**Product**
A desk-top hydraulic excavator arm, sold as a kit that a child of 8 or older builds and then works by hand. It is for families and school technology lessons. It should show how liquid carries force from a hand to a machine, by digging up dry beans or sand and tipping them into a cup.

**What it must do**
- Four independent movements, each with its own hand control: swing, boom, stick, bucket.
- Scoop from the desk 160 mm or more from the swing axis, and tip into a cup 100 mm tall.
- Carry 40 g of dry beans.
- Turn at least 70° in swing, 50° at the boom, 75° at the stick and 75° at the bucket.
- Need no more than 30 N of thumb force and 35 mm of thumb travel for any full movement.
- Survive a 30 N push against any stop.
- Stay where it is left, loaded, while the hand goes to another control.

**Size and mass**
- The part that stands on the desk: at most 270 x 150 mm. Moving parts, controls and hoses may reach past it.
- Ready to use: at most 400 g.
- Packs flat: no loose piece thicker than 20 mm when laid down.

**Use and surroundings**
- Indoors, with sand and drips of water about.
- No batteries. Any liquid must be harmless when spilled.
- Built with small hand tools; no cutting or drilling at home.
- A leaking hydraulic part can be changed without breaking a glued joint.
- Toy safety to EN 71-1.

**Making**
- 5,000 kits a year.
- The maker is a small laser-cutting shop with a bench drill. It has no moulds and will not buy any, so moulded pieces must already be on the market.

The designer's answer:

**What a thumb can deliver**

Each movement gets a closed circuit: a master cylinder under the thumb, a tube, and a slave cylinder on the arm. One pump with valves would need sealed valve bodies, which a flat-sheet shop can't make. Needle-free syringes filled with water are moulded, easy to replace and harmless.

The masters are 5 mL syringes with a 12 mm bore, the slaves 3 mL with 9.5 mm. A 30 N push gives 30 / 113 mm² = 0.27 MPa, and 0.27 x 71 mm² = 19 N at the slave. The slave travels (12 / 9.5)² = 1.6 times as far as the master. The longest slave stroke is 46 mm, at the stick. Equal bores would ask 46 mm of the thumb, over the 35 mm limit; this pair asks 29 mm. An 8.7 mm slave would shorten that to 24 mm, but pulling is limited by the atmosphere to 0.1 MPa: 6 N there, against 7 N here. I keep the larger slave.

**Reach, height and the three levers**

The boom is 117 mm between pivots and the stick 96 mm, on a pivot 114 mm above the desk. With the boom 12° above level and the stick 40° below, the bucket pivot is 117 cos 12° + 96 cos 40° = 188 mm out and 77 mm up, and the teeth reach 79 mm from it. So it scoops at 188 mm.

The boom turns from 4° to 61° above level. At the top, with the stick level, the bucket pivot is 114 + 103 = 217 mm up, so even the teeth clear the desk by 138 mm.

- Boom: the slave stands on the post, 52 mm below the boom's pivot, and pushes 80 mm along the boom. Its effective lever is 43 mm at the bottom and 17 mm at the top.
- Stick: the slave pushes a tail 34 mm beyond the pivot, with a lever of 23 mm or more. Pushing draws the stick in, so pressure does the digging.
- Bucket: two rigid horns put the pin 31 mm from the pivot. The lever falls to 9 mm when fully curled, where only holding is needed. A four-bar linkage would even this out, at the price of more pivots and play.

**Plates in nested pairs**

A single 3 mm plate with the syringe beside it would put the force at least 5.4 + 1.5 = 6.9 mm off its middle, a twist of 130 N mm at each pin. Pairs of plates with the syringe between them avoid that. Clear widths grow outwards: 11 mm in a cradle, 18.5 in post and stick, 25.5 in the boom, 40 in the bucket.

All plates are 3 mm plywood except the 4 mm base. Plywood takes wood glue, and survives drips better than MDF, which swells at its cut edges. Stress doesn't set the thickness: the push bends the boom by 19 x 43 / 117 x 37 = 260 N mm, or 1.5 MPa in each side at the screw hole. The hardest-worked section is a post tenon, 7 mm wide: half of the boom's 0.8 N m and its spring's 0.14 gives 470 / (3 x 7² / 6) = 19 MPa.

The bucket's section of about 1,830 mm² by 40 mm holds 73 cm³, enough for 40 g of beans (about 50 cm³).

**Swinging on a flat base**

The slave drives a crank pin 33 mm from the axis. Over 80° the pin strays 33 (1 - cos 40°) = 8 mm from a straight line, which would bend a fixed syringe, so its stand swivels. The lever stays above 20 mm.

Below the turntable, a bearing disc runs on a PTFE washer. The post's tenons pass through both plates into two windows in the base, whose ends stop the swing. They reach 3.2 mm deep, so a 3 mm base would let them scrape the desk; hence 4 mm.

If the bucket jams, the boom pulls it with 19 x 43 / 202 = 4 N, 168 mm ahead of the base's front edge. Holding that with weight centred on the base takes 4 x 168 / 120 = 5.6 N, or 570 g, over the mass limit. So the four masters lie in a block at the other end, and one hand holds it down.

**Pulling back and staying put**

Suction is weak and seal friction comes off it first, so two tension springs of stainless steel carry much of the weight. At the boom's lowest point its spring is stretched 34 mm at 0.31 N/mm, so 10.5 N at 13 mm gives 137 N mm. The stick's spring pulls 6 to 8 N.

To hold the load, a tap in each tube would work but needs a third hand. Instead an O-ring grips the plunger ribs of the boom, stick and bucket masters, with an estimated drag of 8 N. That holds 8 / 1.6 = 5 N at the slave. The level swing goes without.

**Pivots a child can tighten fully**

A screw with its nut left slack depends on the builder's feel. Here M3 screws are drawn tight on brass bushes and aluminium spacers, and the plywood turns on the 4 mm bush in a 4.2 mm hole. Tightening can't pinch the joint while the sheet stays under 3.15 mm: the swing stand's two plates have 0.3 mm of play.

**Cutting 48 plates**

At 5,000 kits, laser cutting needs no tooling, and it suits 27 shapes. It asks for square through cuts, one thickness per sheet, and mortises with 0.25 mm of play for glue. The base also gets three countersinks on the drill. The springs are coiled from wire. Syringes, PVC tube, cable ties, O-rings, PTFE washer, screws, bushes and spacers are bought.

**Building it**

1. Put the swing and stand screws up through the base. Glue the post sides, ties, turntable and bearing disc together, put the crank's screw up through the turntable while its underside can still be reached, and fit them with the centre nut.
2. Glue stick and bucket. Close the slaves in their cradles.
3. Pin on the boom cylinder, then stick cylinder and boom, stick, bucket cylinder and bucket. Hook on the springs.
4. Fit the swing stand, then the block with its masters; one screw holds the lid.
5. Fill the circuits, push on the tubes and tie them.

No glue holds the plates that shut a syringe in: the near cradle sides, the stand and the lid.

**Check against the brief**

- Four independent movements: met, with four separate circuits, save for the clash below.
- Scooping distance: met, 188 mm against 160. Cup height: met, 138 mm clear against 100.
- Load of 40 g: the bucket holds it; lifting it is to be tested with the thumb force.
- Angles: met, with 80° swing, 57° boom, 85° stick and 89° bucket against 70, 50, 75 and 75°.
- Thumb travel: met, 29 mm at most, of 35.
- Thumb force: to be tested, once the seals' drag is measured.
- 30 N against the stops: to be tested; the highest plate stress worked out is 19 MPa, in the post's tenons. The stick's stop takes 19 x 26 / 6 = 82 N on its point; crushing there must be worked out.
- Staying put under load: to be tested, since it rests on the O-rings' drag.
- Standing size: met, 240 x 130 mm of 270 x 150. The swing slave and its tube overhang one side.
- Mass: met, about 300 g of 400: plywood 175, filled syringes and tubes 75, the rest 50.
- Flat packing: met; the thickest piece is a master syringe, 16 mm of 20.
- No batteries, harmless liquid: met, with water.
- Hand tools only: met, though some spacers and nuts must be held with tweezers. No cutting at home: missed, as the ties' tails are snipped off; clips must replace them.
- Changing a leaking part: met; its cable ties are cut and replaced.
- Sand and drips: to be tested, since the plywood is bare; if it swells, it needs a sealing coat.
- EN 71-1: to be tested. The teeth are rounded to 1 mm.
- No new moulds: met, as moulded pieces are bought. Volume: not shown; the laser time per kit must be worked out.

Trade-offs I accept, and one clash still open:

- The 1.6 ratio makes thumb strokes longer than a slimmer slave would.
- The swing falls short of a quarter turn.
- The cradles' feet sit 10 mm off the syringe axis, which puts a side force of about 2 N on the plungers. The swing stand's pivot is 8 mm off, and its short reach of 38 mm makes that 19 x 8 / 38 = 4 N.
- With stick and bucket fully in, the teeth touch the boom's cylinder once the boom is 24° below its highest position. This stays open: the boom needs 50°, so the stick and bucket must stop sooner.
- Over a table edge the boom sinks about 9° further, until its slave bottoms.

design.py (build123d, millimetres) builds the pieces and their assembly, and ends with product, the parts list, where each made piece names the folder of its shop programs. Part 1 of 2:

FILE: design.py
"""Hydraulic excavator arm: laser-cut plywood, worked by four pairs of water-filled syringes."""
from collections import namedtuple
from math import atan2, cos, degrees, pi, radians, sin, sqrt

from build123d import *


T = 3  # birch plywood
FIT = 0.25  # play of a mortise, for wood glue
GAP, SIDE_GAP = 0.3, 0.5  # play in a hole or slot, and between plates that turn on each other
CUT = 0.1  # how far a cut edge may stray
SLOT, TENON, CORNER = T + FIT, 6.5, 2

# Fasteners; each pivot is a screw drawn tight on bushes and spacers, and the plywood turns on the bushes
PIVOT, SMALL_HOLE = 3 + GAP, 2 + GAP  # for M3 and M2 screws
NUT_AF, NUT_H, LOCK_NUT_H, SUNK_HEAD = 5.5, 2.4, 4, 6.72  # M3: ISO 4032 and ISO 10511 nuts, ISO 10642 head
WASHER_BORE, WASHER_D, WASHER_H = 3.2, 7, 0.5  # M3: ISO 7089
LONG_SCREW, SHORT_SCREW, BASE_SCREW, EYE_SCREW, STAND_SCREW = 40, 32, 20, 10, 8  # lengths
BUSH_D, BUSH_RIM, LONG_BUSH, SHORT_BUSH = 4, 6.5, 8, 4  # lengths over the rim, which is as thick as a washer
BORE = BUSH_D + 2 * CUT  # where plywood turns on a bush
SPACER_D, SHORT_SPACER, LONG_SPACER = 6, 5, 9
BINDER_L, BINDER_THREAD, BINDER_HEAD = 20, 13, 1.2  # binding posts of the stand, as thick as a bush

# Syringes; barrel: flange to shoulder, stem: thumb pad to the seal's front lip
Syringe = namedtuple("Syringe", "bore outside barrel stem pad flange_w flange_l")
MASTER = Syringe(12, 13.6, 65, 90, 16, 16, 26)
SLAVE = Syringe(9.5, 10.8, 62, 74, 12, 12, 19)  # ISO 7886-1: usable to 3.3 mL
FLANGE_T, RIB, SEAL_L, CONE, FLOOR = 2, 1, 6, 1.5, 1
FLANGE_SLOT = FLANGE_T + GAP
LUER_D, LUER_L, LUER_TAPER = 4, 9, 0.06  # ISO 80369-7 Luer slip nozzle
BEAD_AT, BEAD = 3, 0.3  # plunger stop in the barrel's mouth
SEAL_WALL, LIP_L, SQUEEZE, DISC_PLAY = 1, 1.5, 0.15, 0.15
TICKS, TICK_W = 6, 0.5  # millilitre scale of a master
TUBE_D, TUBE_ON = 4.8, 8  # PVC tube 3.2 x 4.8, and how far it is pushed onto a nozzle
STRAP_AT, STRAP_BORE, STRAP_W, STRAP_T, STRAP_HEAD = 3.5, 5.3, 2.5, 1, 4  # cable tie round each tube end, from the nozzle's tip
RING_BORE, RING_CORD, RING_SQUARE = 8.5, 2, 10  # O-ring on a master's ribs: its drag, about 8 N, keeps the loaded arm where it is set

# The four circuits from front to back: degrees that each joint turns, and how far its master stands drawn out
TURNS = {"swing": (-80, 0), "boom": (-3.8, 53.6), "stick": (-67, 18.5), "bucket": (-3.8, 85)}
MASTER_OUT = (42.5, 27, 22.5, 42.5)
CIRCUITS = len(TURNS)

# Base and control block
BASE_L, BASE_R = 240, 7
BASE_W, BASE_T = 130, 4
BLOCK_H, LID_L = 22, 34
MASTER_PITCH, FLANGE_X = 32, 233.5
FLANGE_TIP = 11  # slot in the base under each flange
WALL_X, WALL_TENON = 215, 11
BACK_X, GUIDE_W = BASE_L - T / 2, 9  # the block's back: its notches guide the plungers' ribs and stop their pistons
WEBS, WEB_PITCH, WEB_X, WEB_L = 3, 60, 224, 30
WEB_TENON_X, WEB_TENON, WEB_FOOT, WEB_FOOT_PITCH = 226, 13, 5, 13
LID_WEB_L, LID_NUT_Z = 18, 8  # the middle web traps the nut of the one screw that holds the lid down

# Turntable and post
TABLE_X, TABLE_D, SWING = 34, 49, 47
THRUST_BORE, BEARING_D, THRUST_H = 27, 37, 0.8  # PTFE washer, and the disc that runs on it
TABLE_WASHER = (4.3, 9, 0.8)  # M4 nylon washer round the centre bush
CRANK_R, CRANK_ANGLE, CRANK_W = 33, -113, 11
POST_H, POST_FOOT, POST_TOP = 103.5, 19, 12
POST_TENON, POST_TENON_L = 7, 10  # reaches into a window of the base, whose ends stop the swing
POST_KEY = 3.5  # step on the near tenon, so that the turntable goes on one way only
POST_PIN = Vector(-2, 51.5)  # foot of the boom cylinder
TIE_FRONT, TIE_LAP, TIE_BACK, TIE_HEIGHTS = -5, POST_TENON / 2, 14, (T / 2, 38)
TIE_BAY, TUBE_NOTCH = 10, 3  # room for the centre nut's driver and for the boom's tube
TIE_HOOK = Vector(10.5, 11.5)  # the boom's spring hooks through this hole and round the tie's back edge

# Boom and stick
BAR_W, BAR_END, BAR_R = 13, 6, 5
BOOM_L, BOOM_PIN, BOOM_ANGLE = 117, 80, 122.5
STICK_L, STICK_TAIL, STICK_ANGLE = 96, 34, 221
SPARE_HOLE, SPACERS = 15, (-18, 79)
SPACER_WAIST = 10  # room for the rod eye's head at the tail; the front spacer is cut alike
STOP_W = 11.5  # the stick's stop
SPUR_L, SPUR_W = 12, 6  # stops the bucket's curl

# Two tension springs on the far side carry the boom's and the stick's own weight and part of the load
Spring = namedtuple("Spring", "wire outer active_coils free_length")
BOOM_SPRING = Spring(0.7, 6, 45, 41)  # 6 to 11 N, 85 to 140 N mm on the boom
STICK_SPRING = Spring(0.6, 5, 95, 65)  # 6 to 8 N, 55 to 95 N mm on the stick
BOOM_HOOK, STICK_HOOK, LUG_W = Vector(-12.5, -10), Vector(2, -11), 7  # their lugs on the far boom side
STICK_PEG, PEG_OUT = Vector(-12.5, -3.8), 4.5  # M2 screw in the far stick side; the spring's upper hook lies between its nut and washer

# Bucket: from its pivot, x along the top strip
BUCKET_ANGLE, BUCKET_W, MOUTH = 19, 40, -7.5
LONG_STRIP, SHORT_STRIP = 33, 23
STRIPS = ((LONG_STRIP, 180), (SHORT_STRIP, 233), (SHORT_STRIP, 282), (LONG_STRIP, 307))  # length, heading
TEETH, TOOTH_L = 6, 7.5
CHEEK = ((-5, 4.5), (-48, -0.5), (-56, -39.5), (-33.5, -70))
HORN_PIN, HORN_W, HORN_ANGLE = Vector(-2.5, 31), 10, 66
HORN_TOE, HORN_LAP, HORN_HEEL, HORN_FOOT = -26, -16, 5.5, 14

# Cylinders: a slave syringe in a cradle, with two rod eye plates clamped on its plunger
CRADLE_L, CRADLE_W, CRADLE_OFFSET, CRADLE_FOOT = 65, 11, 10, 10
HEAD_L, HEAD_W = 8, 18
NOZZLE_HOLE = 6.1  # passes the tube, stretched on its nozzle
EYE_L, EYE_W, EYE_CLAMP = 11, 10, 5
EYE_WASHER_BORE, EYE_WASHER_D = 2.2, 5  # between the plates, as thick as the plunger's rib

# Swing stand: from its swivel, x along the syringe
SWIVEL = Vector(82, -48)
STAND_OFFSET, STAND_H = 8, BINDER_L - 2 * T - GAP
STAND_BACK, STAND_FRONT, STAND_W = -9, 5, 25
STAND_WALL, STAND_FLANGE = -5, 11
SUNK_HOLES = (Vector(TABLE_X, 0), SWIVEL, Vector(WEB_TENON_X, 0))  # screws up through the base

# Course of each tube from slave to master: body, point, heading. Cut 170, 170, 220 and 420 long, for slack
TUBES = ([("frame", (125, -118, 9), (-1, -0.6, -0.2)), ("frame", (106, -98, 4), (0, 1, 0)), ("frame", (126, -66, 7), (1, 0.7, 0.2))],
         [("post", (57, 14, 41), (1, 0.1, -0.8)), ("frame", (108, -4, 12), (1, -0.4, -0.2))],
         [("post", (46, 20, 62), (0.2, 0.1, -1)), ("frame", (97, 20, 11), (1, 0, -0.2))],
         [("stick", (6, -30, 243), (0.7, 0.7, 0.3)), ("boom", (52, 10, 188), (0.5, 0.3, -0.9)), ("frame", (123, 45, 40), (0.5, 0.1, -1))])

# Clear widths between the pairs of plates, from the inside out
CRADLE_IN = 11
POST_IN = 2 * SHORT_SPACER + LONG_BUSH + WASHER_H
BOOM_IN = POST_IN + 2 * (T + SIDE_GAP)
LEFT, RIGHT = (Align.MAX, Align.CENTER), (Align.MIN, Align.CENTER)
UP, DOWN = (Align.CENTER, Align.MIN), (Align.CENTER, Align.MAX)
STANDING = (Align.CENTER, *UP)


def polar(length, angle):
    return Vector(length * cos(radians(angle)), length * sin(radians(angle)))


# Pivots and spring ends from the top of the turntable: x and y in the arm's middle plane, z toward the near side
BOOM_PIVOT = Vector(0, POST_H)
STICK_PIVOT = BOOM_PIVOT + polar(BOOM_L, BOOM_ANGLE)
BUCKET_PIVOT = STICK_PIVOT + polar(STICK_L, STICK_ANGLE)
FAR_FOOT = Vector(0, POST_H, -(BOOM_IN + T) / 2)
PEG = STICK_PIVOT + STICK_PEG.rotate(Axis.Z, STICK_ANGLE)
BOOM_SPRING_ENDS = Vector((TIE_HOOK.X + TIE_BACK) / 2, TIE_HEIGHTS[1], -TIE_HOOK.Y), FAR_FOOT + BOOM_HOOK.rotate(Axis.Z, BOOM_ANGLE)
STICK_SPRING_ENDS = FAR_FOOT + STICK_HOOK.rotate(Axis.Z, BOOM_ANGLE), PEG - Vector(0, 0, POST_IN / 2 + 2 * T)


def strip_places():
    """The middle of each bucket strip; their inner edges meet."""
    corner, places = Vector(MOUTH, 0), []
    for length, heading in STRIPS:
        places.append(Pos(corner + polar(length / 2, heading) + polar(T / 2, heading - 90)) * Rot(Z=heading))
        corner += polar(length, heading)
    return places


def stick_ends():
    """Where the stick stands on the boom at each end of its turn."""
    return [Pos(X=BOOM_L) * Rot(Z=STICK_ANGLE - BOOM_ANGLE + turn) for turn in TURNS["stick"]]


def make_base():
    half_swing = -TURNS["swing"][0] / 2
    apex = Vector(POST_TENON / 2 / cos(radians(half_swing)), 0)  # of the wedges between the two windows
    with BuildPart() as base:
        with BuildSketch():
            RectangleRounded(BASE_L, BASE_W, BASE_R, align=RIGHT)
            with Locations((WALL_X, 0), (BACK_X, 0)), GridLocations(0, 2 * MASTER_PITCH, 1, 2):
                Rectangle(SLOT, WALL_TENON + FIT, mode=Mode.SUBTRACT)
            with Locations((WEB_TENON_X, 0)), GridLocations(WEB_FOOT_PITCH, 2 * WEB_PITCH, 2, 2):
                Rectangle(WEB_FOOT + FIT, SLOT, mode=Mode.SUBTRACT)
            with Locations((FLANGE_X - FLANGE_SLOT / 2, 0)), GridLocations(0, MASTER_PITCH, 1, CIRCUITS):
                Rectangle(T, FLANGE_TIP, align=RIGHT, mode=Mode.SUBTRACT)
        extrude(amount=BASE_T)
        with BuildSketch(Pos(TABLE_X, 0) * Rot(Z=SWING - half_swing)):  # swing stop windows
            Circle(Vector(POST_TENON / 2, POST_IN / 2 + T).length + 2 * GAP)
            Circle(POST_IN / 2 - 2 * GAP, mode=Mode.SUBTRACT)
            with PolarLocations(0, 2):
                Polygon(apex, *(apex + polar(TABLE_D, s * (90 - half_swing)) for s in (-1, 1)), align=None, mode=Mode.SUBTRACT)
        extrude(amount=BASE_T, mode=Mode.SUBTRACT)
        with Locations(*SUNK_HOLES), Locations(Rot(X=180)):
            CounterSinkHole(PIVOT / 2, SUNK_HEAD / 2, counter_sink_angle=90)  # heads lie flush underneath
    return base.part


def make_bearing_disc():
    with BuildPart() as disc:
        with BuildSketch():
            Circle(BEARING_D / 2)
            Circle(BORE / 2, mode=Mode.SUBTRACT)
            with GridLocations(0, POST_IN + T, 1, 2):
                Rectangle(POST_TENON + FIT, SLOT, mode=Mode.SUBTRACT)
        extrude(amount=T / 2, both=True)
    return disc.part


def make_turntable():
    with BuildPart() as table:
        with BuildSketch():
            Circle(TABLE_D / 2)
            with Locations(polar(CRANK_R / 2, CRANK_ANGLE)):
                SlotCenterToCenter(CRANK_R, CRANK_W, rotation=CRANK_ANGLE)
            Circle(BORE / 2, mode=Mode.SUBTRACT)
            with Locations(polar(CRANK_R, CRANK_ANGLE)):
                Circle(PIVOT / 2, mode=Mode.SUBTRACT)
            with GridLocations(0, POST_IN + T, 1, 2):
                Rectangle(POST_TENON + FIT, SLOT, mode=Mode.SUBTRACT)
            with Locations((-POST_KEY, -(POST_IN + T) / 2)):
                Rectangle(POST_TENON + FIT, SLOT, mode=Mode.SUBTRACT)
        extrude(amount=T / 2, both=True)
    return table.part


def make_post_side():
    with BuildPart() as side:
        with BuildSketch():
            with BuildLine():
                Polyline((-POST_TOP / 2, POST_H), (-POST_FOOT / 2, 0), (POST_FOOT / 2, 0), (POST_TOP / 2, POST_H))
                CenterArc((0, POST_H), POST_TOP / 2, 0, 180)
            make_face()
            Rectangle(POST_TENON, POST_TENON_L, align=DOWN)
            with Locations([(TIE_LAP, height) for height in TIE_HEIGHTS]):
                Rectangle(POST_FOOT, SLOT, align=RIGHT, mode=Mode.SUBTRACT)
            with Locations((0, POST_H), POST_PIN):
                Circle(BORE / 2, mode=Mode.SUBTRACT)
        extrude(amount=T / 2, both=True)
    return side.part


def make_near_post_side():
    with BuildPart() as side:
        add(make_post_side())
        with BuildSketch(Pos(X=-POST_KEY)):
            Rectangle(POST_TENON, T - GAP, align=DOWN)
        extrude(amount=T / 2, both=True)
    return side.part


def make_post_tie():
    with BuildPart() as tie:
        with BuildSketch():
            with Locations((TIE_FRONT, 0)):
                RectangleRounded(TIE_BACK - TIE_FRONT, POST_IN + 4 * T, CORNER, align=RIGHT)
            with Locations((TIE_LAP, 0)), GridLocations(0, POST_IN + T, 1, 2):
                Rectangle(POST_FOOT, SLOT, align=LEFT, mode=Mode.SUBTRACT)
            with Locations((TIE_FRONT, 0)):
                SlotCenterToCenter(-2 * TIE_FRONT, TIE_BAY, mode=Mode.SUBTRACT)
            with Locations((TIE_BACK + TIE_BAY / 2 - TUBE_NOTCH, 0)):
                Circle(TIE_BAY / 2, mode=Mode.SUBTRACT)
            with Locations((TIE_HOOK.X, 0)), GridLocations(0, 2 * TIE_HOOK.Y, 1, 2):
                Circle(SMALL_HOLE / 2, mode=Mode.SUBTRACT)
        extrude(amount=T / 2, both=True)
    return tie.part


def make_boom_side():
    with BuildPart() as side:
        with BuildSketch():
            with Locations((BOOM_L / 2, 0)):
                RectangleRounded(BOOM_L + 2 * BAR_END, BAR_W, BAR_R)
            with Locations((0, 0), (BOOM_L, 0)):
                Circle(BORE / 2, mode=Mode.SUBTRACT)
            with Locations((BOOM_PIN, 0)):
                Circle(PIVOT / 2, mode=Mode.SUBTRACT)
        extrude(amount=T / 2, both=True)
    return side.part


def make_far_boom_side():
    with BuildPart() as side:
        add(make_boom_side())
        with BuildSketch():
            for hook in (BOOM_HOOK, STICK_HOOK):
                SlotCenterPoint((hook - Vector(0, BAR_W / 2)) / 2, hook, LUG_W)
            with Locations(BOOM_HOOK, STICK_HOOK):
                Circle(SMALL_HOLE / 2, mode=Mode.SUBTRACT)
            Circle(BORE / 2, mode=Mode.SUBTRACT)
        extrude(amount=T / 2, both=True)
    return side.part


def make_stick_stop():
    """Glued inside the near boom side, flush with its back. The stick's edge meets its point at both ends of the turn"""
    with BuildPart() as stop:
        with BuildSketch():
            with Locations((BOOM_PIN - BAR_END, (STOP_W - BAR_W) / 2)):
                RectangleRounded(BOOM_L - BOOM_PIN, STOP_W, CORNER, align=RIGHT)
            with Locations((BOOM_PIN, 0)):
                Circle(PIVOT / 2, mode=Mode.SUBTRACT)
            with Locations(stick_ends()):
                Rectangle(STICK_L, BAR_W, mode=Mode.SUBTRACT)
        extrude(amount=T / 2, both=True)
    return stop.part


def make_stick_side():
    with BuildPart() as side:
        with BuildSketch():
            with Locations(((STICK_L - STICK_TAIL) / 2, 0)):
                RectangleRounded(STICK_L + STICK_TAIL + 2 * BAR_END, BAR_W, BAR_R)
            with Locations((0, 0), (STICK_L, 0)):
                Circle(BORE / 2, mode=Mode.SUBTRACT)
            with Locations((-STICK_TAIL, 0), (SPARE_HOLE, 0)):
                Circle(PIVOT / 2, mode=Mode.SUBTRACT)
            with Locations([(x, 0) for x in SPACERS]):
                Rectangle(TENON + FIT, SLOT, mode=Mode.SUBTRACT)
        extrude(amount=T / 2, both=True)
    return side.part


def make_far_stick_side():
    with BuildPart() as side:
        add(make_stick_side())
        with BuildSketch(Pos(X=STICK_L) * Rot(Z=BUCKET_ANGLE - STICK_ANGLE + TURNS["bucket"][1])):
            RectangleRounded(SPUR_L, SPUR_W, CORNER / 2, align=Align.MAX)  # meets the bucket's top from inside
            Circle(BORE / 2, mode=Mode.SUBTRACT)
        extrude(amount=T / 2, both=True)
        with Locations(STICK_PEG):
            Hole(SMALL_HOLE / 2)
    return side.part


def make_stick_spacer():
    with BuildPart() as spacer:
        with BuildSketch():
            Rectangle(BAR_W, POST_IN)
            Rectangle(BAR_W, SPACER_WAIST, mode=Mode.SUBTRACT)
            Rectangle(TENON, POST_IN + 2 * T)
        extrude(amount=T / 2, both=True)
    return spacer.part


def make_bucket_cheek():
    with BuildPart() as cheek:
        with BuildSketch() as outline:
            with BuildLine():
                back = ThreePointArc(CHEEK[:3])
                TangentArc(CHEEK[2:], tangent=back % 1)
                Line(CHEEK[3], CHEEK[0])
            make_face()
            fillet(outline.edges().filter_by(GeomType.LINE).vertices(), CORNER / 2)
            with Locations(strip_places()):
                Rectangle(TENON + FIT, SLOT, mode=Mode.SUBTRACT)
        extrude(amount=T / 2, both=True)
    return cheek.part


def make_bucket_top():
    with BuildPart() as strip:
        with BuildSketch():
            Rectangle(LONG_STRIP - GAP, BUCKET_W)
            Rectangle(TENON, BUCKET_W + 2 * T)
            with Locations((MOUTH - HORN_LAP - LONG_STRIP / 2, 0)), GridLocations(0, BOOM_IN + T, 1, 2):
                Rectangle(LONG_STRIP, SLOT, align=LEFT, mode=Mode.SUBTRACT)  # halved with the horns
        extrude(amount=T / 2, both=True)
    return strip.part


def make_bucket_back():
    with BuildPart() as strip:
        with BuildSketch():
            Rectangle(SHORT_STRIP - GAP, BUCKET_W)
            Rectangle(TENON, BUCKET_W + 2 * T)
        extrude(amount=T / 2, both=True)
    return strip.part


def make_bucket_lip():
    pitch = BUCKET_W / TEETH
    with BuildPart() as strip:
        with BuildSketch() as outline:
            Rectangle(LONG_STRIP - GAP, BUCKET_W)
            Rectangle(TENON, BUCKET_W + 2 * T)
            with Locations(((LONG_STRIP - GAP) / 2, 0)), GridLocations(0, pitch, 1, TEETH):
                Polygon((0, -pitch / 2), (TOOTH_L, 0), (0, pitch / 2), align=None)
            fillet(outline.vertices().group_by(Axis.X)[-1], CORNER / 2)
        extrude(amount=T / 2, both=True)
    return strip.part


def make_bucket_horn():
    upright = (HORN_PIN.Y - T / 2) / sin(radians(HORN_ANGLE))
    with BuildPart() as horn:
        with BuildSketch():
            with Locations((HORN_TOE, T / 2)):
                RectangleRounded(HORN_HEEL - HORN_TOE, HORN_FOOT, 2 * CORNER, align=RIGHT)
            with Locations(HORN_PIN - polar(upright / 2, HORN_ANGLE)):
                SlotCenterToCenter(upright, HORN_W, rotation=HORN_ANGLE)
            with Locations((HORN_LAP, T / 2)):
                Rectangle(LONG_STRIP, SLOT, align=LEFT, mode=Mode.SUBTRACT)
            Circle(BORE / 2, mode=Mode.SUBTRACT)
            with Locations(HORN_PIN):
                Circle(PIVOT / 2, mode=Mode.SUBTRACT)
        extrude(amount=T / 2, both=True)
    return horn.part


def make_cradle_side():
    with BuildPart() as side:
        with BuildSketch() as outline:
            Rectangle(CRADLE_L, CRADLE_W, align=RIGHT)
            with Locations((0, CRADLE_OFFSET)):
                Rectangle(CRADLE_FOOT, CRADLE_OFFSET + CRADLE_W / 2, align=DOWN)
                Circle(CRADLE_FOOT / 2)
                Circle(PIVOT / 2, mode=Mode.SUBTRACT)
            fillet([v for v in outline.vertices() if v.X < CRADLE_FOOT and v.Y < CRADLE_OFFSET - PIVOT], CORNER)
            with Locations((CRADLE_L, 0)):
                RectangleRounded(HEAD_L, HEAD_W, CORNER)
                Rectangle(FLANGE_SLOT, SLAVE.flange_w + GAP, mode=Mode.SUBTRACT)
            Rectangle(SLOT, TENON + FIT, mode=Mode.SUBTRACT)
        extrude(amount=T / 2, both=True)
    return side.part


def make_cradle_end():
    with BuildPart() as end:
        with BuildSketch():
            Rectangle(CRADLE_IN, CRADLE_W)
            Rectangle(CRADLE_IN + 2 * T, TENON)
            Circle(NOZZLE_HOLE / 2, mode=Mode.SUBTRACT)
        extrude(amount=T / 2, both=True)
    return end.part


def make_rod_eye():
    with BuildPart() as eye:
        with BuildSketch():
            RectangleRounded(HEAD_L, HEAD_W, CORNER)
            Rectangle(EYE_L, EYE_W, align=RIGHT)
            with Locations((EYE_L, 0)):
                Circle(EYE_W / 2)
                Circle(BORE / 2, mode=Mode.SUBTRACT)
            with Locations((EYE_CLAMP, 0)):
                Circle(SMALL_HOLE / 2, mode=Mode.SUBTRACT)
            Rectangle(FLANGE_SLOT, SLAVE.pad + GAP, mode=Mode.SUBTRACT)
            Rectangle(HEAD_L, RIB + GAP, align=LEFT, mode=Mode.SUBTRACT)  # passes the plunger's cross rib
        extrude(amount=T / 2, both=True)
    return eye.part


def make_stand_plate():
    with BuildPart() as plate:
        with BuildSketch():
            with Locations((STAND_BACK, 0)):
                RectangleRounded(STAND_FRONT - STAND_BACK, STAND_W, CORNER, align=RIGHT)
                RectangleRounded(STAND_FLANGE + HEAD_L / 2 - STAND_BACK, HEAD_W, CORNER, align=RIGHT)
            with Locations((STAND_FLANGE, 0)):
                Rectangle(FLANGE_SLOT, SLAVE.flange_w + GAP, mode=Mode.SUBTRACT)
            with Locations((STAND_WALL, 0)):
                Rectangle(SLOT, TENON + FIT, mode=Mode.SUBTRACT)
            Circle(SMALL_HOLE / 2, mode=Mode.SUBTRACT)
            with GridLocations(0, 2 * STAND_OFFSET, 1, 2):
                Circle(BORE / 2, mode=Mode.SUBTRACT)
        extrude(amount=T / 2, both=True)
    return plate.part


def make_stand_wall():
    with BuildPart() as wall:
        with BuildSketch():
            Rectangle(STAND_H, HEAD_W)
            Rectangle(STAND_H + 2 * T, TENON)
            Circle((SLAVE.outside + GAP) / 2, mode=Mode.SUBTRACT)
        extrude(amount=T / 2, both=True)
    return wall.part

def make_block_wall():
    with BuildPart() as wall:
        with BuildSketch():
            Rectangle(BASE_W, BLOCK_H)
            with GridLocations(MASTER_PITCH, 0, CIRCUITS - 1, 1):
                Rectangle(WALL_TENON, BLOCK_H / 2 + T, align=UP)
            with GridLocations(2 * MASTER_PITCH, 0, 2, 1):
                Rectangle(WALL_TENON, BLOCK_H / 2 + T, align=DOWN)
            with GridLocations(2 * WEB_PITCH, 0, 2, 1):
                Rectangle(SLOT, BLOCK_H, align=DOWN, mode=Mode.SUBTRACT)
            with GridLocations(MASTER_PITCH, 0, CIRCUITS, 1):
                Circle((MASTER.outside + GAP) / 2, mode=Mode.SUBTRACT)
        extrude(amount=T / 2, both=True)
    return wall.part


def make_block_back():
    with BuildPart() as back:
        with BuildSketch():
            Rectangle(2 * WEB_PITCH - T, BLOCK_H)
            with GridLocations(2 * MASTER_PITCH, 0, 2, 1):
                Rectangle(WALL_TENON, BLOCK_H / 2 + T, align=DOWN)
            with Locations((0, -GUIDE_W / 2)), GridLocations(MASTER_PITCH, 0, CIRCUITS, 1):
                Rectangle(GUIDE_W, BLOCK_H, align=UP, mode=Mode.SUBTRACT)
        extrude(amount=T / 2, both=True)
    return back.part


def make_block_web():
    with BuildPart() as web:
        with BuildSketch():
            Rectangle(WEB_L, BLOCK_H)
            with Locations((WEB_TENON_X - WEB_X, 0)):
                Rectangle(WEB_TENON, BLOCK_H / 2 + T, align=UP)
                with GridLocations(WEB_FOOT_PITCH, 0, 2, 1):
                    Rectangle(WEB_FOOT, BLOCK_H / 2 + T, align=DOWN)
            with Locations((WALL_X - WEB_X, 0)):
                Rectangle(SLOT, BLOCK_H, align=UP, mode=Mode.SUBTRACT)
        extrude(amount=T / 2, both=True)
    return web.part


def make_lid_web():
    """Stands on its origin."""
    with BuildPart() as web:
        with BuildSketch():
            Rectangle(LID_WEB_L, BLOCK_H, align=UP)
            Rectangle(WEB_TENON, BLOCK_H + T, align=UP)
            Rectangle(PIVOT, BASE_SCREW - T, align=UP, mode=Mode.SUBTRACT)
            with Locations((0, LID_NUT_Z)):
                Rectangle(NUT_AF + FIT, NUT_H + FIT, align=UP, mode=Mode.SUBTRACT)
        extrude(amount=T / 2, both=True)
    return web.part


def make_block_lid():
    with BuildPart() as lid:
        with BuildSketch():
            RectangleRounded(LID_L, BASE_W, CORNER, align=LEFT)
            with Locations((WALL_X - BASE_L, 0)), GridLocations(0, MASTER_PITCH, 1, CIRCUITS - 1):
                Rectangle(SLOT, WALL_TENON + FIT, mode=Mode.SUBTRACT)
            with Locations((WEB_TENON_X - BASE_L, 0)), GridLocations(0, WEB_PITCH, 1, WEBS):
                Rectangle(WEB_TENON + FIT, SLOT, mode=Mode.SUBTRACT)
            with Locations((FLANGE_X - BASE_L, 0)), GridLocations(0, MASTER_PITCH, 1, CIRCUITS):
                Rectangle(FLANGE_SLOT, MASTER.flange_w + GAP, mode=Mode.SUBTRACT)
        extrude(amount=T / 2, both=True)
    return lid.part


def make_barrel(size, ticks=0):
    """Bought. The flange's middle is the origin, the nozzle points to -x; a tick at each millilitre."""
    r, shoulder, bottom = size.bore / 2, -size.barrel, FLOOR - size.barrel
    tip = shoulder - CONE - LUER_L
    with BuildPart() as barrel:
        with BuildSketch(Plane.YZ):
            SlotOverall(size.flange_l, size.flange_w, rotation=90)
            Circle(r, mode=Mode.SUBTRACT)
        extrude(amount=FLANGE_T / 2, both=True)
        with BuildSketch():
            Polygon((0, size.outside / 2), (shoulder, size.outside / 2), (shoulder - CONE, (LUER_D + LUER_TAPER * LUER_L) / 2),
                    (tip, LUER_D / 2), (tip, LUER_D / 4), (bottom - CONE, LUER_D / 4), (bottom, r),
                    (-BEAD_AT, r), (-BEAD_AT, r - BEAD), (-BEAD_AT / 2, r), (0, r), align=None)
            with Locations((tip, LUER_D / 2)):  # the tube's end, as its cable tie squeezes it, is drawn with the nozzle
                Rectangle(TUBE_ON, (STRAP_BORE - LUER_D) / 2, align=Align.MIN)
        revolve(axis=Axis.X)
        for millilitre in range(ticks):
            with BuildSketch(Pos(bottom + millilitre * 1000 / (pi * r**2), size.outside / 2)):
                Rectangle(TICK_W, TICK_W)
            revolve(axis=Axis.X, revolution_arc=180, mode=Mode.SUBTRACT)
    return barrel.part


def make_plunger(size):
    """Bought with the barrel. The thumb pad's middle is the origin."""
    with BuildPart() as plunger:
        with BuildSketch(Plane.YZ):
            Circle(size.pad / 2)
        extrude(amount=FLANGE_T / 2, both=True)
        with BuildSketch(Plane.YZ), PolarLocations(0, 2, angular_range=180):
            Rectangle(size.bore - 3 * BEAD, RIB)
        extrude(amount=SEAL_L - size.stem)
        with BuildSketch(Plane.YZ.offset(SEAL_L - size.stem)):
            Circle((size.bore - DISC_PLAY) / 2)
        extrude(amount=RIB)
        with BuildSketch(Plane.YZ.offset(-size.stem)):
            Circle(size.bore / 2 - SEAL_WALL)
        extrude(amount=SEAL_L)
    return plunger.part


def make_seal(size):
    """Bought with the plunger: a rubber cap with two lips, which the bore squeezes. The front lip starts at the origin."""
    r = size.bore / 2
    with BuildPart() as seal:
        with BuildSketch():
            Polygon((-CONE, 0), (0, 0), (0, r - SEAL_WALL), (SEAL_L, r - SEAL_WALL), (SEAL_L, r), (0, r), (-CONE, LUER_D / 4), align=None)
            with Locations((SEAL_L / 2, r)), GridLocations(SEAL_L - LIP_L, 0, 2, 1):
                Trapezoid(LIP_L, SQUEEZE, 20, align=UP)
        revolve(axis=Axis.X)
    return seal.part


def make_screw(d, length):
    """ISO 7045 pan head."""
    head_d, head_h = {2: (4, 1.6), 3: (5.6, 2.4)}[d]
    with BuildPart() as screw:
        with BuildSketch():
            Circle(head_d / 2)
        extrude(amount=head_h)
        fillet(screw.edges().sort_by(Axis.Z)[-1], 0.6 * head_h)
        with BuildSketch():
            Circle(d / 2)
        extrude(amount=-length)
        with BuildSketch(Plane.XY.offset(head_h)), PolarLocations(0, 2, angular_range=180):
            Rectangle(0.9 * d, 0.2 * d)
        extrude(amount=-head_h / 2, mode=Mode.SUBTRACT)
    return screw.part


def make_sunk_screw(d, length):
    """ISO 10642 countersunk head."""
    with BuildPart() as screw:
        with BuildSketch(Plane.XZ):
            Polygon((0, 0), (0, -length), (d / 2, -length), (d / 2, (d - SUNK_HEAD) / 2), (SUNK_HEAD / 2, 0), align=None)
        revolve()
        with BuildSketch():
            RegularPolygon(1, 6, major_radius=False)
        extrude(amount=-1.3, mode=Mode.SUBTRACT)
    return screw.part


def make_nut(d, collar=0):
    """ISO 4032, or ISO 10511 with its collar for the nylon insert."""
    flats, height = {2: (4, 1.6), 3: (NUT_AF, NUT_H)}[d]
    with BuildPart() as nut:
        with BuildSketch():
            RegularPolygon(flats / 2, 6, major_radius=False)
        extrude(amount=height)
        with BuildSketch():
            Circle(0.45 * flats)
        extrude(amount=height + collar)
        Hole(d / 2)
    return nut.part


def make_washer(bore, outside, thickness):
    with BuildPart() as washer:
        with BuildSketch():
            Circle(outside / 2)
            Circle(bore / 2, mode=Mode.SUBTRACT)
        extrude(amount=thickness)
    return washer.part


def make_bush(length):
    """Stands on its rim."""
    with BuildPart() as bush:
        Cylinder(BUSH_RIM / 2, WASHER_H, align=STANDING)
        Cylinder(BUSH_D / 2, length, align=STANDING)
        Hole(WASHER_BORE / 2)
    return bush.part


def make_binding_post():
    """Stands on its open end, which has an M3 thread; the head is slotted."""
    with BuildPart() as binder:
        Cylinder(BUSH_D / 2, BINDER_L, align=STANDING)
        with BuildSketch(Plane.XY.offset(BINDER_L)):
            Circle(SPACER_D / 2)
        extrude(amount=BINDER_HEAD)
        fillet(binder.edges().sort_by(Axis.Z)[-1], BINDER_HEAD / 2)
        with Locations((0, 0, BINDER_L + BINDER_HEAD)):
            Box(SPACER_D, BINDER_HEAD / 2, BINDER_HEAD, mode=Mode.SUBTRACT)
        Cylinder(3 / 2, BINDER_THREAD, align=STANDING, mode=Mode.SUBTRACT)
    return binder.part


def make_brake_ring():
    """An O-ring, stretched square over the plunger's four ribs."""
    with BuildPart() as ring:
        with BuildSketch(mode=Mode.PRIVATE) as course:
            RectangleRounded(RING_SQUARE, RING_SQUARE, RING_CORD)
        with BuildSketch(Plane.XZ), Locations((RING_SQUARE / 2, 0)):
            Circle(RING_CORD / 2)
        sweep(path=course.wire())
    return ring.part


def make_cable_tie():
    """Drawn tight and trimmed; its head points to +y."""
    with BuildPart() as tie:
        with BuildSketch(Plane.YZ):
            Circle(STRAP_BORE / 2 + STRAP_T)
            Circle(STRAP_BORE / 2, mode=Mode.SUBTRACT)
        extrude(amount=STRAP_W / 2, both=True)
        with Locations((0, (STRAP_BORE + STRAP_T + STRAP_HEAD) / 2)):
            Box(STRAP_HEAD, STRAP_HEAD, STRAP_HEAD)
    return tie.part


def make_spring(size, ends):
    return make_washer(size.outer - 2 * size.wire, size.outer, (ends[1] - ends[0]).length)


def make_boom_spring():
    return make_spring(BOOM_SPRING, BOOM_SPRING_ENDS)


def make_stick_spring():
    return make_spring(STICK_SPRING, STICK_SPRING_ENDS)


def cylinder(plane, foot, pivot, lever, offset, turns):
    """A cylinder that swivels on a foot beside its axis and turns a lever: places of foot, cradle and rod; stroke; swivel."""
    spans = [pivot + lever.rotate(Axis.Z, turn) - foot for turn in (0, *turns, *range(*map(int, turns)))]
    reach = [sqrt(span.length**2 - offset**2) for span in spans]
    angle = [degrees(atan2(span.Y, span.X) + atan2(offset, length)) % 360 for span, length in zip(spans, reach)]
    cradle = plane * Pos(foot) * Rot(Z=angle[0]) * Pos(Y=-offset)
    stroke, swivel = ([min(v) - v[0], max(v) - v[0]] for v in (reach, angle))
    return plane * Pos(foot), cradle, cradle * Pos(X=reach[0] - EYE_L), stroke, swivel


def pair(place, between):
    """The near and the far one of two plates with that clear width between them."""
    return [place * Pos(Z=side * (between + T) / 2) for side in (1, -1)]


def outward(place, width):
    """On the near and the far face of something that wide, looking away from it."""
    return [place * Rot(X=turn) * Pos(Z=width / 2) for turn in (0, 180)]


def along(start, end):
    return Plane(start, z_dir=end - start).location


def at(place, x=0):
    return list((place * Pos(X=x)).position)


def way(place, *direction):
    return list((place * Pos(*direction)).position - place.position)


def copies(name, *numbers):
    return [f"{name}-{n}" for n in numbers]


def both(name, n=1):
    return copies(name, 2 * n - 1, 2 * n)


def put(names, side, travel):
    return {"put": names, "from": side, "travel": travel}


if __name__ == "__main__":
    deck, flip = Pos(Z=BASE_T), Rot(X=180)
    table = deck * Pos(TABLE_X, 0, THRUST_H + 2 * T) * Rot(Z=SWING)
    crank = table * Pos(polar(CRANK_R, CRANK_ANGLE))
    post = table * Rot(X=90)
    boom = post * Pos(BOOM_PIVOT) * Rot(Z=BOOM_ANGLE)
    stick = post * Pos(STICK_PIVOT) * Rot(Z=STICK_ANGLE)
    bucket = post * Pos(BUCKET_PIVOT) * Rot(Z=BUCKET_ANGLE)
    strips = [bucket * place * Rot(X=90) for place in strip_places()]
    boom_pin, tail_pin = boom * Pos(X=BOOM_PIN), stick * Pos(X=-STICK_TAIL)
    horn_pin = bucket * Pos(HORN_PIN)  # its screw is clamped to the far horn and ends inside the near one

    swing_level = deck * Pos(Z=SHORT_SPACER + BINDER_L / 2)
    feet, (stand, *cradles), rods, strokes, swivels = zip(
        cylinder(swing_level, SWIVEL, Vector(TABLE_X, 0), polar(CRANK_R, SWING + CRANK_ANGLE), -STAND_OFFSET, TURNS["swing"]),
        cylinder(post, POST_PIN, BOOM_PIVOT, polar(BOOM_PIN, BOOM_ANGLE), CRADLE_OFFSET, TURNS["boom"]),
        cylinder(post, BOOM_PIVOT, STICK_PIVOT, -polar(STICK_TAIL, STICK_ANGLE), CRADLE_OFFSET, TURNS["stick"]),
        cylinder(post, STICK_PIVOT, BUCKET_PIVOT, HORN_PIN.rotate(Axis.Z, BUCKET_ANGLE), CRADLE_OFFSET, TURNS["bucket"]))
    slaves = [stand * Pos(X=STAND_FLANGE)] + [cradle * Pos(X=CRADLE_L) for cradle in cradles]
    block, lid_foot = deck * Pos(Z=BLOCK_H / 2), deck * Pos(X=WEB_TENON_X)
    masters = [block * Pos(X=FLANGE_X) * place for place in GridLocations(0, MASTER_PITCH, 1, CIRCUITS)]
    pistons = [place * Pos(X=FLOOR - MASTER.barrel + out) for place, out in zip(masters, MASTER_OUT)]
    tie_x = STRAP_AT - CONE - LUER_L

    # Head and nut of each through bolt: boom foot, stick pivot, bucket pivot, boom pin, post pin, tail pin
    cradle_out, nose_in = CRADLE_IN + 2 * T, CRADLE_IN + SHORT_SPACER
    hinges = [(boom, cradle_out), (stick, cradle_out), (bucket, nose_in)]
    heads, nuts = zip(*[outward(place, width + 2 * LONG_BUSH) for place, width in hinges],
                      outward(boom_pin, BOOM_IN + 2 * T), outward(feet[1], cradle_out + 2 * SHORT_BUSH), outward(tail_pin, POST_IN + 2 * T))
    peg_faces = outward(pair(stick, POST_IN)[1] * Pos(STICK_PEG), T)
    horn_head = outward(horn_pin, BOOM_IN + 2 * T)[1]
    eye_seats = [crank * Pos(Z=LOCK_NUT_H), *[pin * Pos(Z=(LONG_BUSH + WASHER_H) / 2) * flip for pin in (boom_pin, tail_pin, horn_pin)]]

    post_tie, stand_plate, web, cable_tie = make_post_tie(), make_stand_plate(), make_block_web(), make_cable_tie()
    spacer, cheek, back, horn = make_stick_spacer(), make_bucket_cheek(), make_bucket_back(), make_bucket_horn()
    cradle_side, cradle_end, rod_eye = make_cradle_side(), make_cradle_end(), make_rod_eye()
    master_barrel, master_plunger, master_seal = make_barrel(MASTER, TICKS), make_plunger(MASTER), make_seal(MASTER)
    slave_barrel, slave_plunger, slave_seal = make_barrel(SLAVE), make_plunger(SLAVE), make_seal(SLAVE)
    long_screw, short_screw, eye_screw = make_screw(3, LONG_SCREW), make_screw(3, SHORT_SCREW), make_screw(2, EYE_SCREW)
    base_screw, binder, ring = make_sunk_screw(3, BASE_SCREW), make_binding_post(), make_brake_ring()
    lock_nut, eye_nut = make_nut(3, collar=LOCK_NUT_H - NUT_H), make_nut(2, collar=0.6)
    washer, eye_washer = make_washer(WASHER_BORE, WASHER_D, WASHER_H), make_washer(EYE_WASHER_BORE, EYE_WASHER_D, RIB)
    long_bush, short_bush = make_bush(LONG_BUSH), make_bush(SHORT_BUSH)
    spacers = {"Short spacer": SHORT_SPACER, "Long spacer": LONG_SPACER, "Cradle spacer": CRADLE_IN}
    short_spacer, long_spacer, cradle_spacer = (make_washer(WASHER_BORE, SPACER_D, length) for length in spacers.values())

    assembly = Compound(children=[
        Location() * make_base(),  # Base-1
        deck * Pos(X=TABLE_X) * make_washer(THRUST_BORE, BEARING_D, THRUST_H),  # Thrust washer-1
        table * Pos(Z=-1.5 * T) * make_bearing_disc(),  # Bearing disc-1
        table * Pos(Z=-T / 2) * make_turntable(),  # Turntable-1
        pair(post, POST_IN)[0] * make_near_post_side(),  # Near post side-1
        pair(post, POST_IN)[1] * make_post_side(),  # Post side-1
        *[table * Pos(Z=height) * post_tie for height in TIE_HEIGHTS],  # Post tie
        pair(boom, BOOM_IN)[0] * make_boom_side(),  # Boom side-1
        pair(boom, BOOM_IN)[1] * make_far_boom_side(),  # Far boom side-1
        boom * Pos(Z=(BOOM_IN - T) / 2) * make_stick_stop(),  # Stick stop-1
        pair(stick, POST_IN)[0] * make_stick_side(),  # Stick side-1
        pair(stick, POST_IN)[1] * make_far_stick_side(),  # Far stick side-1
        *[stick * Pos(X=x) * Rot(X=90) * spacer for x in SPACERS],  # Stick spacer
        *[place * cheek for place in pair(bucket, BUCKET_W)],  # Bucket cheek
        strips[0] * make_bucket_top(),  # Bucket top-1
        *[place * back for place in strips[1:3]],  # Bucket back
        strips[3] * make_bucket_lip(),  # Bucket lip-1
        *[place * horn for place in pair(bucket, BOOM_IN)],  # Bucket horn
        *[place * cradle_side for cradle in cradles for place in pair(cradle, CRADLE_IN)],  # Cradle side
        *[cradle * Rot(Y=90) * cradle_end for cradle in cradles],  # Cradle end
        *[place * rod_eye for rod in rods for place in pair(rod, RIB)],  # Rod eye
        *[place * stand_plate for place in pair(stand, STAND_H)],  # Stand plate
        stand * Pos(X=STAND_WALL) * Rot(Y=90) * make_stand_wall(),  # Stand wall-1
        block * Pos(X=WALL_X) * Rot(90, 90, 0) * make_block_wall(),  # Block wall-1
        *[block * Pos(X=WEB_X) * place * Rot(X=90) * web for place in GridLocations(0, 2 * WEB_PITCH, 1, 2)],  # Block web
        block * Pos(X=BACK_X) * Rot(90, 90, 0) * make_block_back(),  # Block back-1
        lid_foot * Rot(X=90) * make_lid_web(),  # Lid web-1
        block * Pos(BASE_L, 0, (BLOCK_H + T) / 2) * make_block_lid(),  # Block lid-1
        post * along(*BOOM_SPRING_ENDS) * make_boom_spring(),  # Boom spring-1
        post * along(*STICK_SPRING_ENDS) * make_stick_spring(),  # Stick spring-1
        *[place * master_barrel for place in masters],  # Master barrel
        *[place * Pos(X=MASTER.stem) * Rot(X=45) * master_plunger for place in pistons],  # Master plunger
        *[place * master_seal for place in pistons],  # Master seal
        *[place * slave_barrel for place in slaves],  # Slave barrel
        *[rod * slave_plunger for rod in rods],  # Slave plunger
        *[rod * Pos(X=-SLAVE.stem) * slave_seal for rod in rods],  # Slave seal
        *[place * Pos(X=(FLANGE_SLOT + RING_CORD) / 2) * Rot(Y=90) * ring for place in masters[1:]],  # Brake ring
        slaves[0] * Pos(X=tie_x - SLAVE.barrel) * flip * cable_tie,  # Cable tie-1
        *[place * Pos(X=tie_x - SLAVE.barrel) * cable_tie for place in slaves[1:]],  # Cable tie
        *[place * Pos(X=tie_x - MASTER.barrel) * cable_tie for place in masters],  # Cable tie
        *[rod * Pos(EYE_CLAMP, 0, RIB / 2 + T) * eye_screw for rod in rods],  # Eye screw
        *[rod * Pos(EYE_CLAMP, 0, -RIB / 2) * eye_washer for rod in rods],  # Eye washer
        *[rod * flip * Pos(EYE_CLAMP, 0, RIB / 2 + T) * Rot(Z=30) * eye_nut for rod in rods],  # Eye nut
        peg_faces[1] * Pos(Z=PEG_OUT) * eye_screw,  # Eye screw-5
        peg_faces[1] * Pos(Z=PEG_OUT - RIB) * eye_washer,  # Eye washer-5
        *[place * eye_nut for place in peg_faces],  # Eye nut
        *[place * long_bush for place in eye_seats],  # Long bush
        *[place * long_bush for hinge in hinges for place in outward(*hinge)],  # Long bush
        deck * Pos(X=TABLE_X) * long_bush,  # Long bush-11
        *[place * short_bush for place in outward(feet[1], cradle_out)],  # Short bush
        *[foot * Pos(Z=-CRADLE_IN / 2) * cradle_spacer for foot in feet[1:]],  # Cradle spacer
        bucket * Pos(Z=-nose_in / 2) * cradle_spacer,  # Cradle spacer-4
        *[pin * Pos(Z=-BOOM_IN / 2) * long_spacer for pin in (boom_pin, horn_pin)],  # Long spacer
        *[place * short_spacer for place in outward(tail_pin, LONG_BUSH + WASHER_H)],  # Short spacer
        eye_seats[1] * flip * short_spacer,  # Short spacer-3
        bucket * Pos(Z=nose_in / 2) * flip * short_spacer,  # Short spacer-4
        deck * Pos(SWIVEL) * short_spacer,  # Short spacer-5
        *[place * long_screw for place in heads[:4]],  # Long pivot screw
        *[place * short_screw for place in heads[4:]],  # Short pivot screw
        horn_head * Pos(Z=WASHER_H) * short_screw,  # Short pivot screw-3
        crank * Pos(Z=-T) * flip * make_screw(3, BASE_SCREW),  # Crank screw-1
        *[Pos(point) * flip * base_screw for point in SUNK_HOLES],  # Base screw
        *[stand * Pos(0, side * STAND_OFFSET, -BINDER_L / 2) * binder for side in (-1, 1)],  # Binding post
        stand * Pos(0, STAND_OFFSET, -BINDER_L / 2) * flip * make_screw(3, STAND_SCREW),  # Stand screw-1
        *[place * lock_nut for place in nuts],  # Lock nut
        eye_seats[3] * flip * lock_nut,  # Lock nut-7
        deck * Pos(TABLE_X, 0, LONG_BUSH) * lock_nut,  # Lock nut-8
        *[crank * Pos(Z=z) * lock_nut for z in (0, LOCK_NUT_H + LONG_BUSH)],  # Lock nut
        lid_foot * Pos(Z=LID_NUT_Z) * Rot(Z=30) * make_nut(3),  # Lid nut-1
        eye_seats[2] * Pos(Z=LONG_BUSH) * washer,  # Steel washer-1
        eye_seats[1] * flip * Pos(Z=SHORT_SPACER) * washer,  # Steel washer-2
        horn_head * washer,  # Steel washer-3
        table * make_washer(*TABLE_WASHER),  # Washer-1
    ])

    plywood = ["Base", "Bearing disc", "Turntable", "Post side", "Near post side", "Post tie", "Boom side", "Far boom side", "Stick stop",
               "Stick side", "Far stick side", "Stick spacer", "Bucket cheek", "Bucket top", "Bucket back", "Bucket lip", "Bucket horn",
               "Cradle side", "Cradle end", "Rod eye", "Stand plate", "Stand wall", "Block wall", "Block web", "Block back", "Lid web", "Block lid"]
    screws = {"Short pivot screw": f"ISO7045 M3x{SHORT_SCREW}",
              "Crank screw": f"ISO7045 M3x{BASE_SCREW}", "Stand screw": f"ISO7045 M3x{STAND_SCREW}",
              "Eye screw": f"ISO7045 M2x{EYE_SCREW}", "Base screw": f"ISO10642 M3x{BASE_SCREW}",
              "Lock nut": "ISO10511 M3", "Eye nut": "ISO10511 M2", "Lid nut": "ISO4032 M3", "Steel washer": "ISO7089 M3"}
    syringe = {"barrel": {"material": "PP", "finish": "clear"}, "plunger": {"material": "PP", "finish": "white plastic"},
               "seal": {"material": "rubber EPDM", "finish": "black rubber"}}

    filled = {"barrel": {"grams": 12.5}}
    circuits = dict(enumerate(TURNS, 1))
    chain = ("frame", "post", "boom", "stick", "bucket")
    ratio = (MASTER.bore / SLAVE.bore) ** 2
    thumb, bar = 30, 2.7  # newtons on a master, and the pressure that they raise
    travel = {name: [end / ratio for end in stroke] for name, stroke in zip(TURNS, strokes)}
    post_sides, stick_sides = ["Near post side-1", "Post side-1"], ["Stick side-1", "Far stick side-1"]
    strip_names = ["Bucket top-1", *both("Bucket back"), "Bucket lip-1"]
    near, far, up, down = way(post, 0, 0, 1), way(post, 0, 0, -1), [0, 0, 1], [0, 0, -1]

    def unit(role, n):
        return [f"{role} {part}-{n}" for part in syringe]

    def joint(name, kind, on, moves, place, axis, ends):
        return {"name": name, "type": kind, "on": on, "moves": moves, "at": at(place), "axis": way(place, *axis), "range": ends}

    def joints(k, name):
        """A circuit's four joints. A master goes as far as its slave lets it; pulled on, it would draw a vacuum"""
        # With the stick stretched out the boom sinks to the table; over an edge it would go 9 degrees on, until its slave bottoms
        first = {"after": {"stick master": travel["stick"][0]}} if name == "boom" else {}
        return [joint(name, "hinge", chain[k], chain[k + 1], (table, boom, stick, bucket)[k], (0, 0, 1), TURNS[name]) | first,
                joint(f"{name} swivel", "hinge", chain[k], f"{name} cylinder", feet[k], (0, 0, 1), swivels[k]) | first,
                joint(f"{name} slave", "slide", f"{name} cylinder", f"{name} rod", rods[k], (1, 0, 0), strokes[k]) | first,
                joint(f"{name} master", "slide", "frame", f"{name} plunger", pistons[k], (-1, 0, 0), travel[name]) | first
                | {"holds_by": [f"Brake ring-{k}", f"Master plunger-{k + 1}"] if k else ["Master seal-1", "Master barrel-1"]}]

    def tube_and_water(k, name):
        out, into, nozzle = way(slaves[k], -1, 0, 0), [1, 0, 0], (CONE + LUER_L - TUBE_ON, CONE + LUER_L)
        tube = [*[(f"{name} cylinder", at(slaves[k], -SLAVE.barrel - x), out) for x in nozzle], *TUBES[k],
                *[("frame", at(masters[k], -MASTER.barrel - x), into) for x in reversed(nozzle)]]
        water = [(f"{name} rod", at(rods[k], -SLAVE.stem - CONE), out), *tube, (f"{name} plunger", at(pistons[k], -CONE), into)]
        return [{"d": TUBE_D, "finish": "clear", "through": tube}, {"d": LUER_D / 2, "finish": "clear", "through": water}]

    def clamp_eye(n):
        above, below = way(rods[n - 1], 0, 0, 1), way(rods[n - 1], 0, 0, -1)
        upper, lower = both("Rod eye", n)
        return [{"put": unit("Slave", n)}, put([lower], below, 10), put([f"Eye washer-{n}"], above, 10), put([upper], above, 10),
                put([f"Eye screw-{n}"], above, 15), put([f"Eye nut-{n}"], below, 10), put([f"Long bush-{n}"], way(eye_seats[n - 1], 0, 0, -1), 12)]

    def close_cradle(n):
        """The near side stays dry: the pivot screw clamps it on the spacer, and frees the syringe when it is undone."""
        near_side, far_side = both("Cradle side", n)
        return [put([f"Cradle end-{n}"], way(rods[n], -1, 0, 0), 15), put([far_side], far, 10),
                put([f"Cradle spacer-{n}"], near, 15), put([near_side], near, 10)]

    def bushes(names, side):
        """Brought between the plates from that side, and pushed outward into their holes."""
        return [{"put": [name], "path": [[(LONG_BUSH + 1) * v for v in inward], [30 * v for v in side]]} for name, inward in zip(names, (far, near))]

    def bolt(screw, n):
        return [put([screw], near, 45), put([f"Lock nut-{n}"], far, 12)]

    def fits(seat, holes, cuts=(), z=0):
        """A plate's tolerances, from a point on its seat, its pivot holes, and points on the cuts that set a width or a stop."""
        bores, edges = [[x + d / 2, y, z] for d, (x, y, *_) in holes], [[x, y, z] for x, y, *_ in cuts]
        return {"general": "ISO 2768-mK", "datums": [seat, *bores, *edges][:3],
                "features": [{"at": p, "size": [-CUT, CUT], "position": GAP} for p in bores] + [{"at": p, "place": CUT} for p in edges]}

    def across(x, y, width, angle=0):
        return [Vector(x, y) + polar(side * width / 2, angle) for side in (-1, 1)]

    product = {
        "name": "Hydraulic excavator arm, plywood toy kit",
        "yearly": 5000,
        "pieces": {
            **{name: {"folder": name.lower().replace(" ", "_"), "material": "plywood", "finish": "plywood"} for name in plywood},
            **{f"{name} spring": {"folder": f"{name.lower()}_spring", "material": "stainless steel 304", "finish": "stainless steel"}
               for name in ("Boom", "Stick")},
            **{f"Master {part}": {"bought": "syringe 5 mL, Luer slip, with PVC tube"} | made | filled.get(part, {})
               for part, made in syringe.items()},
            **{f"Slave {part}": {"bought": "syringe 3 mL, Luer slip"} | made for part, made in syringe.items()},
            **{name: {"bought": standard, "finish": "zinc steel"} for name, standard in screws.items()},
            **{name: {"bought": f"flanged bush {WASHER_BORE} x {BUSH_D} x {length}", "material": "brass C260", "finish": "brass"}
               for name, length in (("Long bush", LONG_BUSH), ("Short bush", SHORT_BUSH))},
            **{name: {"bought": f"round spacer {WASHER_BORE} x {SPACER_D} x {length}", "material": "aluminium 6061-T6", "finish": "aluminium"}
               for name, length in spacers.items()},
            "Long pivot screw": {"bought": f"pan head screw DIN 7985 M3x{LONG_SCREW}", "material": "cold-heading steel C10C", "finish": "zinc steel",
                                 "threads": [{"male": True, "d": 3, "pitch": 0.5, "from": [0, 0, 0], "to": [0, 0, -LONG_SCREW]}]},
            "Binding post": {"bought": f"binding post M3, {BUSH_D} x {BINDER_L}", "material": "cold-heading steel C10C", "finish": "zinc steel",
                             "threads": [{"male": False, "d": 3, "pitch": 0.5, "from": [0, 0, 0], "to": [0, 0, BINDER_THREAD]}]},
            "Brake ring": {"bought": f"O-ring {RING_BORE} x {RING_CORD}, 70 Shore A", "material": "rubber EPDM", "finish": "black rubber"},
            "Cable tie": {"bought": f"cable tie {STRAP_W} x 100", "material": "PA6", "finish": "clear"},
            "Washer": {"bought": "NYLON M4"},
            "Eye washer": {"bought": f"plastic washer {EYE_WASHER_BORE} x {EYE_WASHER_D} x {RIB}", "material": "PA6", "finish": "white plastic"},
            "Thrust washer": {"bought": f"PTFE washer {THRUST_BORE} x {BEARING_D} x {THRUST_H}", "material": "PTFE", "finish": "white plastic"}},
        "bodies": {
            "frame": ["Base-1"],
            "post": ["Turntable-1", "Bearing disc-1", *post_sides, *both("Post tie"), "Washer-1", "Boom spring-1",
                     "Crank screw-1", "Long bush-1", *both("Lock nut", 5)],
            "boom": ["Boom side-1", "Far boom side-1", "Stick stop-1", "Stick spring-1",
                     "Long pivot screw-4", "Steel washer-2", "Short spacer-3", "Long bush-2", "Long spacer-1", "Lock nut-4"],
            "stick": [*stick_sides, *both("Stick spacer"), "Eye screw-5", "Eye washer-5", *both("Eye nut", 3),
                      "Short pivot screw-2", *both("Short spacer"), "Steel washer-1", "Long bush-3", "Lock nut-6",
                      "Long pivot screw-3", *both("Long bush", 5), "Cradle spacer-4", "Short spacer-4", "Lock nut-3"],
            "bucket": [*both("Bucket cheek"), *strip_names, *both("Bucket horn"),
                       "Short pivot screw-3", "Steel washer-3", "Long spacer-2", "Long bush-4", "Lock nut-7"],
            "swing cylinder": ["Slave barrel-1", "Cable tie-1", *both("Stand plate"), "Stand wall-1", "Binding post-2", "Stand screw-1"],
            **{f"{name} cylinder": [f"Slave barrel-{n + 1}", f"Cable tie-{n + 1}", f"Cradle end-{n}", *both("Cradle side", n), f"Cradle spacer-{n}", *pivot]
               for n, (name, *pivot) in enumerate((("boom", "Short pivot screw-1", *both("Short bush"), "Lock nut-5"),
                                                   ("stick", "Long pivot screw-1", *both("Long bush", 3), "Lock nut-1"),
                                                   ("bucket", "Long pivot screw-2", *both("Long bush", 4), "Lock nut-2")), 1)},
            **{f"{name} rod": [*unit("Slave", n)[1:], *both("Rod eye", n), f"Eye screw-{n}", f"Eye washer-{n}", f"Eye nut-{n}"]
               for n, name in circuits.items()},
            **{f"{name} plunger": unit("Master", n)[1:] for n, name in circuits.items()}},
        "joins": [[a, b, how] for these, those, how in (  # wood glue, but on no plate that shuts a syringe in
            (post_sides, ["Turntable-1", "Bearing disc-1", *both("Post tie")], "glue"),
            (["Boom side-1"], ["Stick stop-1"], "glue"),
            (stick_sides, both("Stick spacer"), "glue"),
            (both("Bucket cheek"), strip_names, "glue"),
            (both("Bucket horn"), ["Bucket top-1"], "glue"),
            *[(both("Cradle side", n)[1:], [f"Cradle end-{n}"], "glue") for n in (1, 2, 3)],
            (both("Block web"), ["Base-1", "Block back-1"], "glue"),
            (["Block back-1"], ["Base-1"], "glue"),
            (["Lid web-1"], ["Block lid-1", "Lid nut-1"], "glue"),
            *[([f"Cable tie-{n + skip}"], unit(role, n)[:1], "tie") for role, skip in (("Slave", 0), ("Master", CIRCUITS)) for n in circuits])
            for a in these for b in those],
        "joints": [entry for k, name in enumerate(TURNS) for entry in joints(k, name)],
        "stops": [{"joint": f"{name} master", "at": travel[name][end], "between": between} for name, end, these, those in (
            ("swing", 0, post_sides, ["Base-1"] * 2), ("swing", 1, post_sides, ["Base-1"] * 2),
            ("boom", 1, both("Cradle side"), both("Cradle side", 2)),
            ("stick", 0, ["Stick side-1"], ["Stick stop-1"]), ("stick", 1, ["Stick side-1"], ["Stick stop-1"]),
            ("bucket", 0, ["Slave seal-4"], ["Slave barrel-4"]), ("bucket", 1, ["Bucket top-1"], ["Far stick side-1"]))
            for between in zip(these, those)],
        "loops": [{"between": [f"{name} rod", lever], "at": at(rod, EYE_L), "axis": way(rod, 0, 0, 1)}
                  for name, lever, rod in zip(TURNS, chain[1:], rods)],
        "springs": [{"copy": copy, "from": [lower, at(post * Pos(ends[0]))], "to": [upper, at(post * Pos(ends[1]))]} for copy, lower, upper, ends in (
            ("Boom spring-1", "post", "boom", BOOM_SPRING_ENDS), ("Stick spring-1", "boom", "stick", STICK_SPRING_ENDS))],
        "couples": [{"follows": f"{name} slave", "drive": f"{name} master", "ratio": ratio, "cable": True} for name in TURNS],
        "cables": [entry for k, name in enumerate(TURNS) for entry in tube_and_water(k, name)],
        "order": [  # spacers and nuts that come before their screw are held with tweezers
            {"put": ["Base-1"]}, put(both("Base screw"), down, 25), put(["Long bush-11", "Short spacer-5", "Thrust washer-1"], up, 20),
            {"group": "post", "steps": [
                {"put": both("Post tie")}, put(post_sides, way(post, -1, 0, 0), 20), put(["Turntable-1"], down, 12),
                put(["Bearing disc-1"], down, 10), put(["Crank screw-1"], down, 25), put(["Lock nut-9"], up, 20)]},
            put(["@post"], up, 25), put(["Washer-1"], up, 12), put(["Lock nut-8"], up, 12),
            {"group": "stick", "steps": [
                {"put": ["Eye screw-5"]}, *[put([name], near, 12) for name in ("Eye washer-5", "Eye nut-6", "Far stick side-1", "Eye nut-5")],
                put(both("Stick spacer"), near, 10), put(["Stick side-1"], near, 10)]},
